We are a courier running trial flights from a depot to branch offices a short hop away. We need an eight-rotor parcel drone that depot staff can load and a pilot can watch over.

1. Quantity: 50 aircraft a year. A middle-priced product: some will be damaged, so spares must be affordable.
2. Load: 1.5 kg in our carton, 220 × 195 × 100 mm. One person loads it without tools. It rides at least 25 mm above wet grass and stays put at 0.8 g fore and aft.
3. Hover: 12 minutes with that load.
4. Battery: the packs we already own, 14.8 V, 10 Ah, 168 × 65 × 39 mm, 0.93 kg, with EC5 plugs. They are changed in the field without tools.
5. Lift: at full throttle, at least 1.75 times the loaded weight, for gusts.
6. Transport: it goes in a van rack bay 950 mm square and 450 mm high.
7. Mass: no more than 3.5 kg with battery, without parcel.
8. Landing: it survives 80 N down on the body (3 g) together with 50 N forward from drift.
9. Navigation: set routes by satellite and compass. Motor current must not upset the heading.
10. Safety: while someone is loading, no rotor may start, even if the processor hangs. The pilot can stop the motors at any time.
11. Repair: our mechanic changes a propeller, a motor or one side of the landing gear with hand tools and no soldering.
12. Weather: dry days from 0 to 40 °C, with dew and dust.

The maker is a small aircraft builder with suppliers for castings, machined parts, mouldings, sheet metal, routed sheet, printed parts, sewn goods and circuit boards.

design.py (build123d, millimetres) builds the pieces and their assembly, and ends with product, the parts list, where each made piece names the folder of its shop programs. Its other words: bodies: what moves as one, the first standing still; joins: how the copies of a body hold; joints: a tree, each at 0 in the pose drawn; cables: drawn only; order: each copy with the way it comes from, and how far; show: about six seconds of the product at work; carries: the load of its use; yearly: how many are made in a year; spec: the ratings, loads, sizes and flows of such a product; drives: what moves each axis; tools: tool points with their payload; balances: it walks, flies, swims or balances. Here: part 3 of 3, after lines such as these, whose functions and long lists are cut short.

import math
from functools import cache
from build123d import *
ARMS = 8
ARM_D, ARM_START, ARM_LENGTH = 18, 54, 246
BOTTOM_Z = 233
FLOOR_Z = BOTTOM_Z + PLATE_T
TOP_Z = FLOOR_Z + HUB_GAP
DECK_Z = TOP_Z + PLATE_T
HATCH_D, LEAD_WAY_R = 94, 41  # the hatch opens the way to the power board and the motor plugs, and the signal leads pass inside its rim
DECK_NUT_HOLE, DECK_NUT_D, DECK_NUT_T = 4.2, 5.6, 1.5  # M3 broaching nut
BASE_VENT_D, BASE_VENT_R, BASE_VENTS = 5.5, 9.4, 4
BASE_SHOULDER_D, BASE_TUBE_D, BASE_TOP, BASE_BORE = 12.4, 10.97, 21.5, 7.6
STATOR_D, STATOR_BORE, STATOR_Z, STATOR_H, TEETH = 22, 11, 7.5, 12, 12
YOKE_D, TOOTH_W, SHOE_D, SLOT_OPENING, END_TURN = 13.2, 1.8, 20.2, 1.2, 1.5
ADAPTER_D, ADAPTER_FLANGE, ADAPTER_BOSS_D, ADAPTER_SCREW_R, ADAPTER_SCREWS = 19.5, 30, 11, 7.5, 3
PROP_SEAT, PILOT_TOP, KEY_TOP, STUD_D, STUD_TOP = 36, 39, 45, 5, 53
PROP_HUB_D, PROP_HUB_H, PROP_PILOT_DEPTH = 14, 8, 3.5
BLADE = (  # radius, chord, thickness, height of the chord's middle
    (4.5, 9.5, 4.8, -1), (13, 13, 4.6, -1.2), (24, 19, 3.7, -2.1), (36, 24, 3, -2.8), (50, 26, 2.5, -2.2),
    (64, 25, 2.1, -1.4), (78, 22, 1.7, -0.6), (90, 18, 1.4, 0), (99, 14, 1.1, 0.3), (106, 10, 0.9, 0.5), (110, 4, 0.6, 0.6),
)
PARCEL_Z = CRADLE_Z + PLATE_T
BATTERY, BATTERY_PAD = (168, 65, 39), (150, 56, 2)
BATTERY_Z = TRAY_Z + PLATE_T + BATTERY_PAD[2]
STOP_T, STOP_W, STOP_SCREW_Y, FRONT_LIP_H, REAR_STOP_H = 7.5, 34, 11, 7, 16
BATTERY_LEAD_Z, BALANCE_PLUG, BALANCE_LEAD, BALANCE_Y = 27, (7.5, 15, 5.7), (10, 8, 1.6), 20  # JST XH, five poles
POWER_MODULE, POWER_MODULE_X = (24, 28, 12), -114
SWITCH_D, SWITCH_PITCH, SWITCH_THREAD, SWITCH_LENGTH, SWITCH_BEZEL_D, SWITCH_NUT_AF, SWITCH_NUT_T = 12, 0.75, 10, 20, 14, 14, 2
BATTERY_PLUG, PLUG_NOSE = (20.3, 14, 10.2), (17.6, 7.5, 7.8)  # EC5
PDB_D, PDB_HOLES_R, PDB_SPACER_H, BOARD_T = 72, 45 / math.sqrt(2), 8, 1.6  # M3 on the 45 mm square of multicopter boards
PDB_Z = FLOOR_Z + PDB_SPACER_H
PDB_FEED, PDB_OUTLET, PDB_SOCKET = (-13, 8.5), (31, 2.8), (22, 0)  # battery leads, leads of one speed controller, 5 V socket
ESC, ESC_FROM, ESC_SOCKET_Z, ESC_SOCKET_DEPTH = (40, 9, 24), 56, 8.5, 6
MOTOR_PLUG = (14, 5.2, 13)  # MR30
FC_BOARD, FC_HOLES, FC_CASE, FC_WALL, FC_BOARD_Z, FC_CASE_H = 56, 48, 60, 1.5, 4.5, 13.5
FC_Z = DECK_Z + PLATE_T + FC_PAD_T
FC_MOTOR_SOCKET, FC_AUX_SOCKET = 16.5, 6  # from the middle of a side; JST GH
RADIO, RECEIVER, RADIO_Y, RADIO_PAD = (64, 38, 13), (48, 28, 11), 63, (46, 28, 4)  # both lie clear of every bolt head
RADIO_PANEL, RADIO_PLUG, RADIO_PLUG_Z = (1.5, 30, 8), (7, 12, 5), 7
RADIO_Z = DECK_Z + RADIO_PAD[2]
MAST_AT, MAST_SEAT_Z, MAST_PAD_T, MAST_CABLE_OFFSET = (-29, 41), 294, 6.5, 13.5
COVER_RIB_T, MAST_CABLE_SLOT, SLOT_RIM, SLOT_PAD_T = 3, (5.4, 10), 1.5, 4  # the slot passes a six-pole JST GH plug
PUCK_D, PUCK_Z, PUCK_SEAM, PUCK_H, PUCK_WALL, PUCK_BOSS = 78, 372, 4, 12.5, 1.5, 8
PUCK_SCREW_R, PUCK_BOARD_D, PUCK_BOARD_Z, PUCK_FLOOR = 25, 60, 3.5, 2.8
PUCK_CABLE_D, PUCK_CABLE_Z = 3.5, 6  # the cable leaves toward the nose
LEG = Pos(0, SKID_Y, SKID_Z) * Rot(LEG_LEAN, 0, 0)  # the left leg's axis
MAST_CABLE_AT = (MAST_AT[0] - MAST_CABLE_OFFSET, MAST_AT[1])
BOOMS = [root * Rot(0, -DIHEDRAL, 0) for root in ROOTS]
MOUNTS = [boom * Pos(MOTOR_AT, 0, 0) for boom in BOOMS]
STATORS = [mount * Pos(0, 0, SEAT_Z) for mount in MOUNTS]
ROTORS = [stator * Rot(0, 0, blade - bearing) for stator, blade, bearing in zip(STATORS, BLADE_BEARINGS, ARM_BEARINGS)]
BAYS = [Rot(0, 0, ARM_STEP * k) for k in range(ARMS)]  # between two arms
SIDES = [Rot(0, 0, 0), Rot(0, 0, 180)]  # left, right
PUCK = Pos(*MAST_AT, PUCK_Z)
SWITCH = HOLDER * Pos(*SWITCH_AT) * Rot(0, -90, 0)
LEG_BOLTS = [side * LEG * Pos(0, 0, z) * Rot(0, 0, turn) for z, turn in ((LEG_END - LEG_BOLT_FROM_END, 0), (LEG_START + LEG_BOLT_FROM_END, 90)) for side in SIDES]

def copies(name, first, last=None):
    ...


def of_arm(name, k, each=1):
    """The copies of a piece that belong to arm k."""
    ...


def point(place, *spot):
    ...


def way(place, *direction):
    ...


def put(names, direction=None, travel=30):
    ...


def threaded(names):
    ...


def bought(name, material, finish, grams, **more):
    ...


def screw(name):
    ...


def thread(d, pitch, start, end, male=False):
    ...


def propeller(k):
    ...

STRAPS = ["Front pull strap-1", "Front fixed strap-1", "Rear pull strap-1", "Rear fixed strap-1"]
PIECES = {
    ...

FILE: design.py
    "Mast grommet": bought("split rubber grommet for a 3.5 mm cable", "EPDM rubber", "black rubber", 0.3),
    "Skid pin": bought("slotted spring pin ISO 8752 2.5 x 16", "stainless spring steel 301", "stainless steel", 0.4),
    "Deck nut": bought("broaching nut M3 for laminate, knurled, 4.2 mm hole", "stainless steel", "stainless steel", 0.3, threads=[thread(3, 0.5, (0, 0, -DECK_NUT_T), (0, 0, DECK_NUT_T))]),
    "Mount insert": {"bought": "INSERT M2.5x4"},
    "Stop insert": {"bought": "INSERT M3x4"},
    **{name: {"bought": "INSERT M3x5.7"} for name in ("Cap insert", "Holder insert")},
    "Mount washer": screw("ISO7089 M2.5"),
    **{name: screw("ISO10511 M3") for name in ("Root nut", "Bracket nut", "Leg nut")},
    **{name: screw("ISO7380 M3x8") for name in ("Motor screw", "Tray screw", "Holder screw", "Post screw", "Cover screw")},
    **{name: screw("ISO7380 M3x12") for name in ("Bracket screw", "Strap screw")},
    "Controller screw": screw("TAPPING 2.2x9.5"),
    "Puck screw": {"bought": "TAPPING 2.2x9.5", "finish": "brass"},  # steel would disturb the compass
    "Mast set screw": screw("ISO4026 M3x3"),
    **{name: screw("ISO7380 M3x6") for name in ("Deck screw", "Stop screw")},
    "Clamp bolt": screw("ISO7380 M3x35"),
    "Root bolt": screw("ISO4762 M3x40"),
    "Long root bolt": screw("ISO4762 M3x45"),
    "Leg bolt": screw("ISO4762 M3x30"),
    "Board screw": screw("ISO7380 M3x5"),
    "Mast screw": screw("ISO7380 M4x12"),
    "Mount screw": screw("ISO4762 M2.5x12"),
    "Adapter screw": screw("ISO4762 M2x6"),
}

# Rotors

BELL_PIECES = {"Motor shaft": 1, "Bearing inner ring": 2, "Thrust washer": 2, "Shaft clip": 1, "Bell cap": 1, "Flux ring": 1, "Magnet set": 1}
MOTOR_PIECES = {"Motor base": 1, "Lead bush": 1, "Stator core": 1, "Stator winding": 1, "Bearing outer ring": 2, **BELL_PIECES}
ROTOR_PIECES = {**BELL_PIECES, "Prop adapter": 1, "Adapter screw": ADAPTER_SCREWS, "Prop washer": 1, "Spinner": 1}
ROTOR_NAMES = [f"rotor {k + 1}" for k in range(ARMS)]
SPIN = [1 if k % 2 else -1 for k in range(ARMS)]  # neighbours turn opposite ways
# The adapter's flats drive the propeller and hold its washer, so nothing turns the spinner, and both hands take the same thread.
# 920 rpm/V gives 0.0104 N m an ampere. The peak is full throttle: each propeller takes 0.16 N m and 16 A at 10,700 rpm and lifts 11.3 N,
# twice the weight with the rated parcel. Hovering with that parcel takes 0.08 N m at 7,600 rpm, under the motor's steady 10 A.
ROTOR_TORQUE, ROTOR_PEAK, ROTOR_RPM, ROTOR_THRUST, PAYLOAD_KG = 0.1, 0.16, 10700, 11.3, 1.5

JOINS = [
    *[[f"{a}-{k + 1}", f"Speed controller-{k + 1}", how] for k in range(ARMS) for a, how in (("Cable tie", "tie"), ("Motor plug", "press"))],
    # Inserts are melted in
    *[[name, f"{piece}-{k + 1}", "press"] for k in range(ARMS) for name, piece in zip(of_arm("Mount insert", k, 4), ("Mount belly", "Mount belly", "Motor mount", "Motor mount"))],
    *[[name, f"Root cap-{k + 1}", "press"] for k in range(ARMS) for name in of_arm("Cap insert", k, 2)],
    *[[name, piece, "press"] for name, piece in zip(copies("Stop insert", 1, 4), ("Battery lip-1", "Battery lip-1", "Battery stop-1", "Battery stop-1"))],
    *[[name, "Module holder-1", "press"] for name in copies("Holder insert", 1, 3)],
    *[[name, "Bottom plate-1", "glue"] for name in copies("Speed controller", 1, ARMS)],  # double-sided tape
    ["Heading band-1", "Arm-1", "glue"], ["Heading band-2", f"Arm-{ARMS}", "glue"],
    *[[f"{a}-{n}", f"{b}-{n}", how] for n in (1, 2) for a, b, how in (
        ("Leg", "Leg bracket", "glue"), ("Leg", "Skid tee", "glue"), ("Skid tee", "Skid", "glue"), ("Front foam tip", "Skid", "press"), ("Rear foam tip", "Skid", "press"))],
    *[[f"Rail fitting-{n + 1}", f"Rail-{rail}", "glue"] for n, rail in enumerate((1, 2, 2, 1))],
    *[[name, other, "press"] for n in (1, 2) for name, piece in zip(copies("Skid pin", 3 * n - 2, 3 * n), (f"Skid tee-{n}", *copies("Rail fitting", 2 * n - 1, 2 * n))) for other in (piece, f"Skid-{n}")],
    *[[f"Strap keeper-{n + 1}", name, "sew"] for n, name in enumerate(STRAPS)],
    [STRAPS[1], "Buckle socket-1", "sew"], [STRAPS[3], "Buckle socket-2", "sew"],
    [STRAPS[0], "Buckle plug-1", "tie"], [STRAPS[2], "Buckle plug-2", "tie"],  # threaded through the ladder lock, which holds any length
    ["Buckle plug-1", "Buckle socket-1", "snap"], ["Parcel-1", "Cradle-1", "rests"],
    ["Battery pad-1", "Battery tray-1", "glue"], ["Battery plug-1", "Power module-1", "press"],
    *[[strap, other, "tie"] for strap in copies("Battery strap", 1, 2) for other in ("Battery-1", "Battery tray-1")],  # closed by hook and loop
    *[[name, "Top plate-1", "press"] for name in copies("Deck nut", 1, 4)],
    *[[pad, other, "glue"] for pad in copies("Controller pad", 1, 4) for other in ("Controller deck-1", "Controller tray-1")],
    ["Radio pad-1", "Top plate-1", "glue"], ["Radio pad-2", "Top plate-1", "glue"], ["Receiver-1", "Radio pad-1", "glue"], ["Telemetry radio-1", "Radio pad-2", "glue"],
    ["Mast-1", "Puck base-1", "glue"], ["Mast-1", "Mast foot-1", "glue"], ["Mast grommet-1", "Cover-1", "press"],
]

# Order of assembly

ABOVE, BELOW, FRONT, REAR, LEFT, RIGHT = [0, 0, 1], [0, 0, -1], [1, 0, 0], [-1, 0, 0], [0, 1, 0], [0, -1, 0]


def arm_group(k):
    """An arm with its motor, built on the bench. The motor's plug goes ahead of it, through the seat's keyhole, the mount and the tube."""
    n, up, down, outward = k + 1, way(BOOMS[k], 0, 0, 1), way(BOOMS[k], 0, 0, -1), way(BOOMS[k], 1, 0, 0)
    inserts = of_arm("Mount insert", k, 4)
    return [
        {"group": f"motor {n}", "steps": [
            put([copy for piece, each in MOTOR_PIECES.items() for copy in of_arm(piece, k, each)]), put(f"Prop adapter-{n}", up), put(of_arm("Adapter screw", k, ADAPTER_SCREWS), up)]},
        {"group": f"mount {n}", "steps": [put(f"Motor mount-{n}"), put(inserts[2:], down, 15), put(f"@motor {n}", up), put(f"Backing plate-{n}", down), put(of_arm("Motor screw", k, 4), down)]},
        {"group": f"belly {n}", "steps": [put(f"Mount belly-{n}"), put(inserts[:2], down, 15)]},
        {"group": f"cap {n}", "steps": [put(f"Root cap-{n}"), put(of_arm("Cap insert", k, 2), ABOVE, 15)]},
        {"group": f"arm {n}", "steps": [
            put(f"Arm-{n}"), *([put(f"Heading band-{1 + (k > 0)}", outward, 80)] if k in (0, ARMS - 1) else []),
            put(f"@mount {n}", outward, 50), put(f"@belly {n}", down), put(of_arm("Mount washer", k, 4), up), put(of_arm("Mount screw", k, 4), up)]},
    ]


def root_steps(k):
    """Each arm is clamped to the bottom plate and plugged in before the next one comes."""
    n, up = k + 1, way(BOOMS[k], 0, 0, 1)
    return [put(f"Root saddle-{n}", ABOVE, 40), put(f"@arm {n}", up, 40), put(f"@cap {n}", up), put(of_arm("Clamp bolt", k, 2), BELOW, 45), put(f"Motor plug-{n}", way(BAYS[k], -1, 0, 0), 10)]


def skid_group(n):
    ahead, behind, outward = (way(SIDES[n - 1], *direction) for direction in (FRONT, REAR, LEFT))
    return {"group": f"skid {n}", "steps": [
        put(f"Skid-{n}"), put(f"Skid tee-{n}", FRONT, 220), put(f"Rail fitting-{2 * n - 1}", ahead, 150), put(f"Rail fitting-{2 * n}", behind, 150), put(copies("Skid pin", 3 * n - 2, 3 * n), outward),
        put(f"Front foam tip-{n}", FRONT, 130), put(f"Rear foam tip-{n}", REAR, 130)]}


def cross_bolt(n):
    return [put(f"Leg bolt-{n}", way(LEG_BOLTS[n - 1], *FRONT), 40), put(f"Leg nut-{n}", way(LEG_BOLTS[n - 1], *REAR), 10)]


def leg_steps(n):
    up = way(SIDES[n - 1] * LEG, *ABOVE)
    return [put(f"Leg-{n}", up, 40), *cross_bolt(n + 2), put(f"Leg bracket-{n}", up, 40), *cross_bolt(n)]


ORDER = [
    *[group for k in range(ARMS) for group in arm_group(k)],
    put("Bottom plate-1"), threaded("Edge grommet-1"), put(copies("Board spacer", 1, 4), ABOVE), put(copies("Board screw", 1, 4), BELOW),
    # The speed controllers are soldered to the power board on the bench, and go in with it.
    put(["Power board-1", *copies("Speed controller", 1, ARMS)], ABOVE), put(copies("Board screw", 5, 8), ABOVE), put(copies("Cable tie", 1, ARMS)) | {"in_place": "tied"},
    {"group": "holder", "steps": [put("Module holder-1"), put(copies("Holder insert", 1, 3), ABOVE, 15), put("Arming switch-1", REAR), put("Switch nut-1", FRONT), put("Power module-1", ABOVE)]},
    put("@holder", BELOW), put(copies("Holder screw", 1, 3), ABOVE),
    *[step for k in range(ARMS) for step in root_steps(k)],
    {"group": "top", "steps": [put("Top plate-1"), put(copies("Deck nut", 1, 4), BELOW), put(copies("Cover post", 1, 4), ABOVE), put(copies("Post screw", 1, 4), BELOW)]},
    put("@top", ABOVE, 100), put(copies("Root bolt", 1, 8) + copies("Long root bolt", 1, 4), ABOVE, 50), put(copies("Root bolt", 9, 12), BELOW, 50),
    put(copies("Root nut", 1, 4), BELOW), put(copies("Root nut", 5, 8), ABOVE), put(copies("Battery hanger", 1, 4), BELOW),
    {"group": "lip", "steps": [put("Battery lip-1"), put(copies("Stop insert", 1, 2), BELOW, 15)]},
    {"group": "stop", "steps": [put("Battery stop-1"), put(copies("Stop insert", 3, 4), BELOW, 15)]},
    {"group": "tray", "steps": [put("Battery tray-1"), put("Battery pad-1", ABOVE), put("@lip", ABOVE), put("@stop", ABOVE), put(copies("Stop screw", 1, 4), BELOW)]},
    put("@tray", BELOW), put(copies("Tray screw", 1, 4), BELOW),
    skid_group(1), skid_group(2),
    {"group": "front strap", "steps": [put("Buckle socket-1"), put("Buckle plug-1", LEFT, 35), threaded(STRAPS[:2]), threaded(copies("Strap keeper", 1, 2))]},
    {"group": "left rear strap", "steps": [put("Buckle plug-2"), threaded(STRAPS[2]), threaded("Strap keeper-3")]},
    {"group": "right rear strap", "steps": [put("Buckle socket-2"), threaded(STRAPS[3]), threaded("Strap keeper-4")]},
    {"group": "landing gear", "steps": [
        put("@skid 1"), put(copies("Rail", 1, 2), RIGHT, 50), put("@skid 2", RIGHT, 50), put("Cradle-1", ABOVE),
        put("@front strap", ABOVE, 60), put("@left rear strap", ABOVE, 60), put("@right rear strap", ABOVE, 60),
        put(["Strap bar-1", "Strap bar-4"], FRONT, 40), put(["Strap bar-2", "Strap bar-3"], ABOVE), put(copies("Strap screw", 1, 8), BELOW), *leg_steps(1), *leg_steps(2)]},
    put("@landing gear", BELOW, 240), put(copies("Bracket screw", 1, 4), ABOVE), put(copies("Bracket nut", 1, 8), BELOW, 12),
    {"group": "controller", "steps": [put("Controller lid-1"), put("Controller board-1", BELOW), put("Controller tray-1", BELOW), put(copies("Controller screw", 1, 4), BELOW)]},
    {"group": "deck", "steps": [put("Controller deck-1"), put(copies("Controller pad", 1, 4), ABOVE), put("@controller", ABOVE)]},
    put("@deck", ABOVE), put(copies("Deck screw", 1, 4), ABOVE), put(copies("Radio pad", 1, 2), ABOVE), put("Receiver-1", ABOVE, 70), put("Telemetry radio-1", ABOVE, 70),
    {"group": "puck", "steps": [put("Puck base-1"), put("Satellite module-1", ABOVE), put("Cable stop-1") | {"in_place": "tied"}, put("Puck lid-1", ABOVE),
                                 put(copies("Puck screw", 1, 3), BELOW), put("Mast-1", BELOW)]},
    {"group": "cover", "steps": [put("Cover-1"), put("Mast foot-1", ABOVE), put("Mast screw-1", BELOW), put("@puck", ABOVE), put("Mast set screw-1", FRONT, 15), put("Mast grommet-1", ABOVE, 15)]},
    put("@cover", ABOVE, 50), put(copies("Cover screw", 1, 4), ABOVE),
    *[put(name, way(BOOMS[k], 0, 0, 1)) for k in range(ARMS) for name in (propeller(k), f"Prop washer-{k + 1}", f"Spinner-{k + 1}")],
    put("Battery-1") | {"path": [[0, 0, FRONT_LIP_H - BATTERY_PAD[2] + 0.2], [210, 0, 0]]}, put(copies("Battery strap", 1, 2)) | {"in_place": "tied"},
    put("Parcel-1", FRONT, 230), put("Battery plug-1", RIGHT, 15),
]

# 14.8 V, 38 A in hover, 80 A at the motors' steady rating, 128 A at their peak: battery (250 A) > EC5 plug > power module > two 8 mm2 leads > power board.
#     Like every flight pack it has neither cut-out nor main fuse, which would drop the aircraft: the controller watches its voltage and current
#     and lands it, and the charger watches each cell through the balance lead.
# 14.8 V, 16 A each: power board J2 to J9 > a pair of 1 mm2 leads > speed controller (30 A) > MR30 plug > three phase leads in the arm > winding.
# 5 V, 3 A: 2 A fuse > the power board's step-down regulator > blocking diode > its J10 > controller board J9, which makes 3.3 V for processor, gyroscope, barometer and log.
#     On the bench, USB feeds this rail through a diode of its own; the blocking diode keeps it from the speed controllers.
# Controller board: J1 to J8 pulse width to the speed controllers; J10 satellite receiver and compass, on a bus of their own; J11 receiver;
#     J12 current and voltage from the power module, and the arming switch with its lamp; J13 data and J14 supply of the telemetry radio; J15 USB, behind a TVS array.
#     The 5 V of J10, J11, J12 and J14 each pass a resettable fuse.
# Stop: pressed in, the arming switch at the tail turns off the buffer that all eight pulses pass, whatever the processor does; its ring shows the state.
#     In flight the receiver's motor-cut channel and the failsafe stop the drives, and pulling the plug cuts all power.
# The motors have no encoder and no brake: the speed controllers commutate from the back voltage.

HUB = Location()
SOCKET_Z = FC_Z + FC_BOARD_Z + BOARD_T + 2.2
SOCKET_X = FC_BOARD / 2 - 1
MODULE_Z = BOTTOM_Z - POWER_MODULE[2] / 2
RED, BLACK, WHITE, BLUE, PINK = "red plastic", "black rubber", "white plastic", "blue plastic", "#d8a0a0 plastic"


def cable(d, finish, *stations):
    """Each station is a place, a point in it and the cable's direction there."""
    return {"d": d, "finish": finish, "through": [["frame", point(place, *spot), way(place, *direction)] for place, spot, direction in stations]}

def phase_lead(k, across, along, level):
    """From the winding down through the motor's base, along the arm, and round into the plug."""
    drop, plug_end = -BASE_VENT_R + along, ESC_FROM + ESC_SOCKET_DEPTH - MOTOR_PLUG[0]
    return cable(2, BLUE,
                 (STATORS[k], (drop, across, STATOR_Z - END_TURN), BELOW), (STATORS[k], (drop, across, -0.5), BELOW), (MOUNTS[k], (drop - 7.5, 2 * across, along - 1.5), REAR),
                 (BOOMS[k], (ARM_START + ARM_LENGTH - 20, 2 * across, 2.2 * level), REAR), (BOOMS[k], (ARM_START - 4, 0, 2.5 * level), REAR),
                 (BAYS[k], (plug_end - 9, 8.5, FLOOR_Z + ESC_SOCKET_Z + 1.5 + 3 * level), (0.2, -1, -0.1)), (BAYS[k], (plug_end, 0, FLOOR_Z + ESC_SOCKET_Z + 3.5 * level), FRONT))


def supply_lead(k, side):
    x, y = PDB_OUTLET
    return cable(2.4, RED if side > 0 else BLACK, (BAYS[k], (x, side * y, PDB_Z + BOARD_T), ABOVE), (BAYS[k], (x + 10, side * y, FLOOR_Z + 19.5), FRONT), (BAYS[k], (ESC_FROM, side * 2.4, FLOOR_Z + 19), FRONT))


def signal_lead(k):
    """From the controller down through the top plate to the speed controller."""
    side, y = BAYS[k - k % 2], FC_MOTOR_SOCKET * (1 if k % 2 else -1)
    through_plate = ((LEAD_WAY_R - 2.5, y + 1.5, DECK_Z), (-0.3, 0.4, -1)) if k % 2 else ((LEAD_WAY_R - 1, y + 5, DECK_Z), (0.1, 0.5, -1))
    return cable(1.6, WHITE, (side, (SOCKET_X, y, SOCKET_Z), FRONT), (side, *through_plate), (BAYS[k], (ESC_FROM, 0, FLOOR_Z + ESC[2] - 2), FRONT))


def main_leads(side):
    """From the battery to its plug, and from the power module to the power board."""
    colour, (feed_x, feed_y), plug_end = RED if side > 0 else BLACK, PDB_FEED, -POWER_MODULE[1] / 2 - BATTERY_PLUG[1]
    pole_x, lead_z = POWER_MODULE_X + 4.5 * side, BATTERY_Z + BATTERY_LEAD_Z
    return [
        cable(5.5, colour, (HUB, (-BATTERY[0] / 2, -4 * side, lead_z), REAR), (HUB, (pole_x + 3, plug_end, MODULE_Z - 33), (-0.15, -1, -0.05)),
              (HUB, (pole_x + 1, plug_end - 17, MODULE_Z - 17), ABOVE), (HUB, (pole_x, plug_end, MODULE_Z), LEFT)),
        cable(5.5, colour, (HUB, (POWER_MODULE_X + POWER_MODULE[0] / 2, 4 * side, MODULE_Z + 0.8), FRONT), (HUB, (feed_x - 17, 5.5 * side, MODULE_Z + 0.7), FRONT), (HUB, (feed_x, side * feed_y, PDB_Z), (0.15, 0, 1))),
    ]


def tail_lead(start, below_y, y):
    """From the tail along the underside, and up through a cooling window and the hatch to the controller's J12."""
    return cable(2, WHITE, start, (HUB, (-56, below_y, MODULE_Z), FRONT), (HUB, (2 - LEAD_WAY_R, y, FLOOR_Z + 9), ABOVE), (HUB, (3 - LEAD_WAY_R, y, DECK_Z + 3), ABOVE), (HUB, (-SOCKET_X, y, SOCKET_Z), FRONT))


def radio_lead(end, round_x):
    """From the plug at one end of the radio, round a post of the cover, to the controller."""
    z = RADIO_Z + RADIO_PLUG_Z
    return cable(2.4, PINK, (HUB, (end * (RADIO[0] + RADIO_PLUG[0]) / 2, -RADIO_Y, z), (end, 0, 0)), (HUB, (round_x, -40, z), LEFT), (HUB, (round_x, -24, z + 1), LEFT),
                 (HUB, (end * 40, -FC_AUX_SOCKET, SOCKET_Z), (-end, 0, 0)), (HUB, (end * SOCKET_X, -FC_AUX_SOCKET, SOCKET_Z), (-end, 0, 0)))


CABLES = [
    *[phase_lead(k, *offsets) for k in range(ARMS) for offsets in ((1.05, -0.6, -1), (-1.05, -0.6, 0), (0, 1.2, 1))],
    *[supply_lead(k, side) for k in range(ARMS) for side in (1, -1)],
    *[signal_lead(k) for k in range(ARMS)],
    *main_leads(1), *main_leads(-1),
    cable(2.2, RED, (HUB, (*PDB_SOCKET, PDB_Z + BOARD_T), ABOVE), (HUB, (16, -18, TOP_Z - 6), (-0.4, -1, 0.05)), (HUB, (FC_AUX_SOCKET, 1 - LEAD_WAY_R, DECK_Z + 4), ABOVE), (HUB, (FC_AUX_SOCKET, -SOCKET_X, SOCKET_Z), LEFT)),
    tail_lead((HUB, (POWER_MODULE_X + POWER_MODULE[0] / 2, 0, MODULE_Z), FRONT), 0, FC_AUX_SOCKET - 1), tail_lead((SWITCH, (0, 0, -SWITCH_LENGTH), BELOW), 10, FC_AUX_SOCKET + 1),
    radio_lead(-1, -61), radio_lead(1, 55),
    cable(2, WHITE, (HUB, (FC_AUX_SOCKET, RADIO_Y - RECEIVER[1] / 2, RADIO_Z + 7), RIGHT), (HUB, (FC_AUX_SOCKET, SOCKET_X, SOCKET_Z), RIGHT)),
    cable(PUCK_CABLE_D, WHITE, (PUCK, (PUCK_BOARD_D / 2 - 1.5, 0, PUCK_CABLE_Z), FRONT), (PUCK, (PUCK_D / 2 + 2, 0, PUCK_CABLE_Z), FRONT), (PUCK, (PUCK_D / 2 + 19, 10, -11), (0, 0.3, -1)),
          (PUCK, (PUCK_D / 2 + 2, 9, -29), (-1, -0.4, 0)), (PUCK, (6, -7, -25), (-1, -0.2, 0)), (HUB, (MAST_CABLE_AT[0] + 3, MAST_AT[1] - 6, PUCK_Z - 42), BELOW),
          (HUB, (*MAST_CABLE_AT, MAST_SEAT_Z + 4), BELOW), (HUB, (*MAST_CABLE_AT, MAST_SEAT_Z - SLOT_PAD_T), BELOW),
          (HUB, (MAST_CABLE_AT[0] + 12, MAST_AT[1] + 1, SOCKET_Z - 4), FRONT), (HUB, (-FC_AUX_SOCKET - 12, MAST_AT[1] + 1, SOCKET_Z), FRONT), (HUB, (-FC_AUX_SOCKET, SOCKET_X, SOCKET_Z), RIGHT)),
]


def spin(*turns):
    return {name: 360 * sense * count for name, sense, count in zip(ROTOR_NAMES, SPIN, turns)}


product = {
    "name": "Eight-rotor parcel drone",
    "yearly": 50,
    "pieces": PIECES,
    "bodies": {"frame": ["Bottom plate-1"], **{name: [propeller(k), *[copy for piece, each in ROTOR_PIECES.items() for copy in of_arm(piece, k, each)]] for k, name in enumerate(ROTOR_NAMES)}},
    "joins": JOINS,
    "joints": [{"name": name, "type": "hinge", "on": "frame", "moves": name, "at": point(place, 0, 0, BASE_TOP / 2), "axis": way(place, 0, 0, 1)} for name, place in zip(ROTOR_NAMES, STATORS)],
    "drives": [{"joint": name, "by": [f"Stator core-{k + 1}", f"Magnet set-{k + 1}"], "rated": ROTOR_TORQUE, "peak": ROTOR_PEAK, "speed": 6 * ROTOR_RPM} for k, name in enumerate(ROTOR_NAMES)],
    "tools": [{"on": "Cradle-1", "at": [0, 0, PARCEL_Z], "payload_kg": PAYLOAD_KG}],
    "balances": True,
    "carries": [{"on": ["Cradle-1"], "newtons": 10 * PAYLOAD_KG}],
    "cables": CABLES,
    "order": ORDER,
    "show": [
        {"move": spin(*[1] * ARMS), "seconds": 1.2},
        {"move": spin(*[5] * ARMS), "seconds": 1.4, "steady": True},
        {"move": spin(8, 9, 10, 11, 11, 10, 9, 8), "seconds": 1.4, "steady": True},
        {"move": spin(13, 12, 15, 14, 16, 13, 14, 11), "seconds": 1.2, "steady": True},
        {"move": spin(14, 13, 16, 15, 17, 14, 15, 12), "seconds": 1.2},
    ],
    "spec": {
        "grams": 2700,
        "size": [None, None, 380],
        "volts": 14.8,
        "watts": 560,  # hovering with a parcel of 1.5 kg
        "run_hours": 0.2,
        "loads": [
            {"on": "Motor base-1", "newtons": ROTOR_THRUST, "way": way(BOOMS[0], 0, 0, 1)},
            {"on": propeller(1), "newtons": ROTOR_THRUST / 2, "way": way(BOOMS[1], 0, 0, 1), "at": point(ROTORS[1], BLADE[6][0], 0, PROP_SEAT + PROP_HUB_H / 2)},  # one blade's lift
            {"on": "Top plate-1", "newtons": 80, "way": BELOW},  # a landing at 3 g
            {"on": "Top plate-1", "newtons": 50, "way": FRONT},  # and its drift
        ],
    },
}
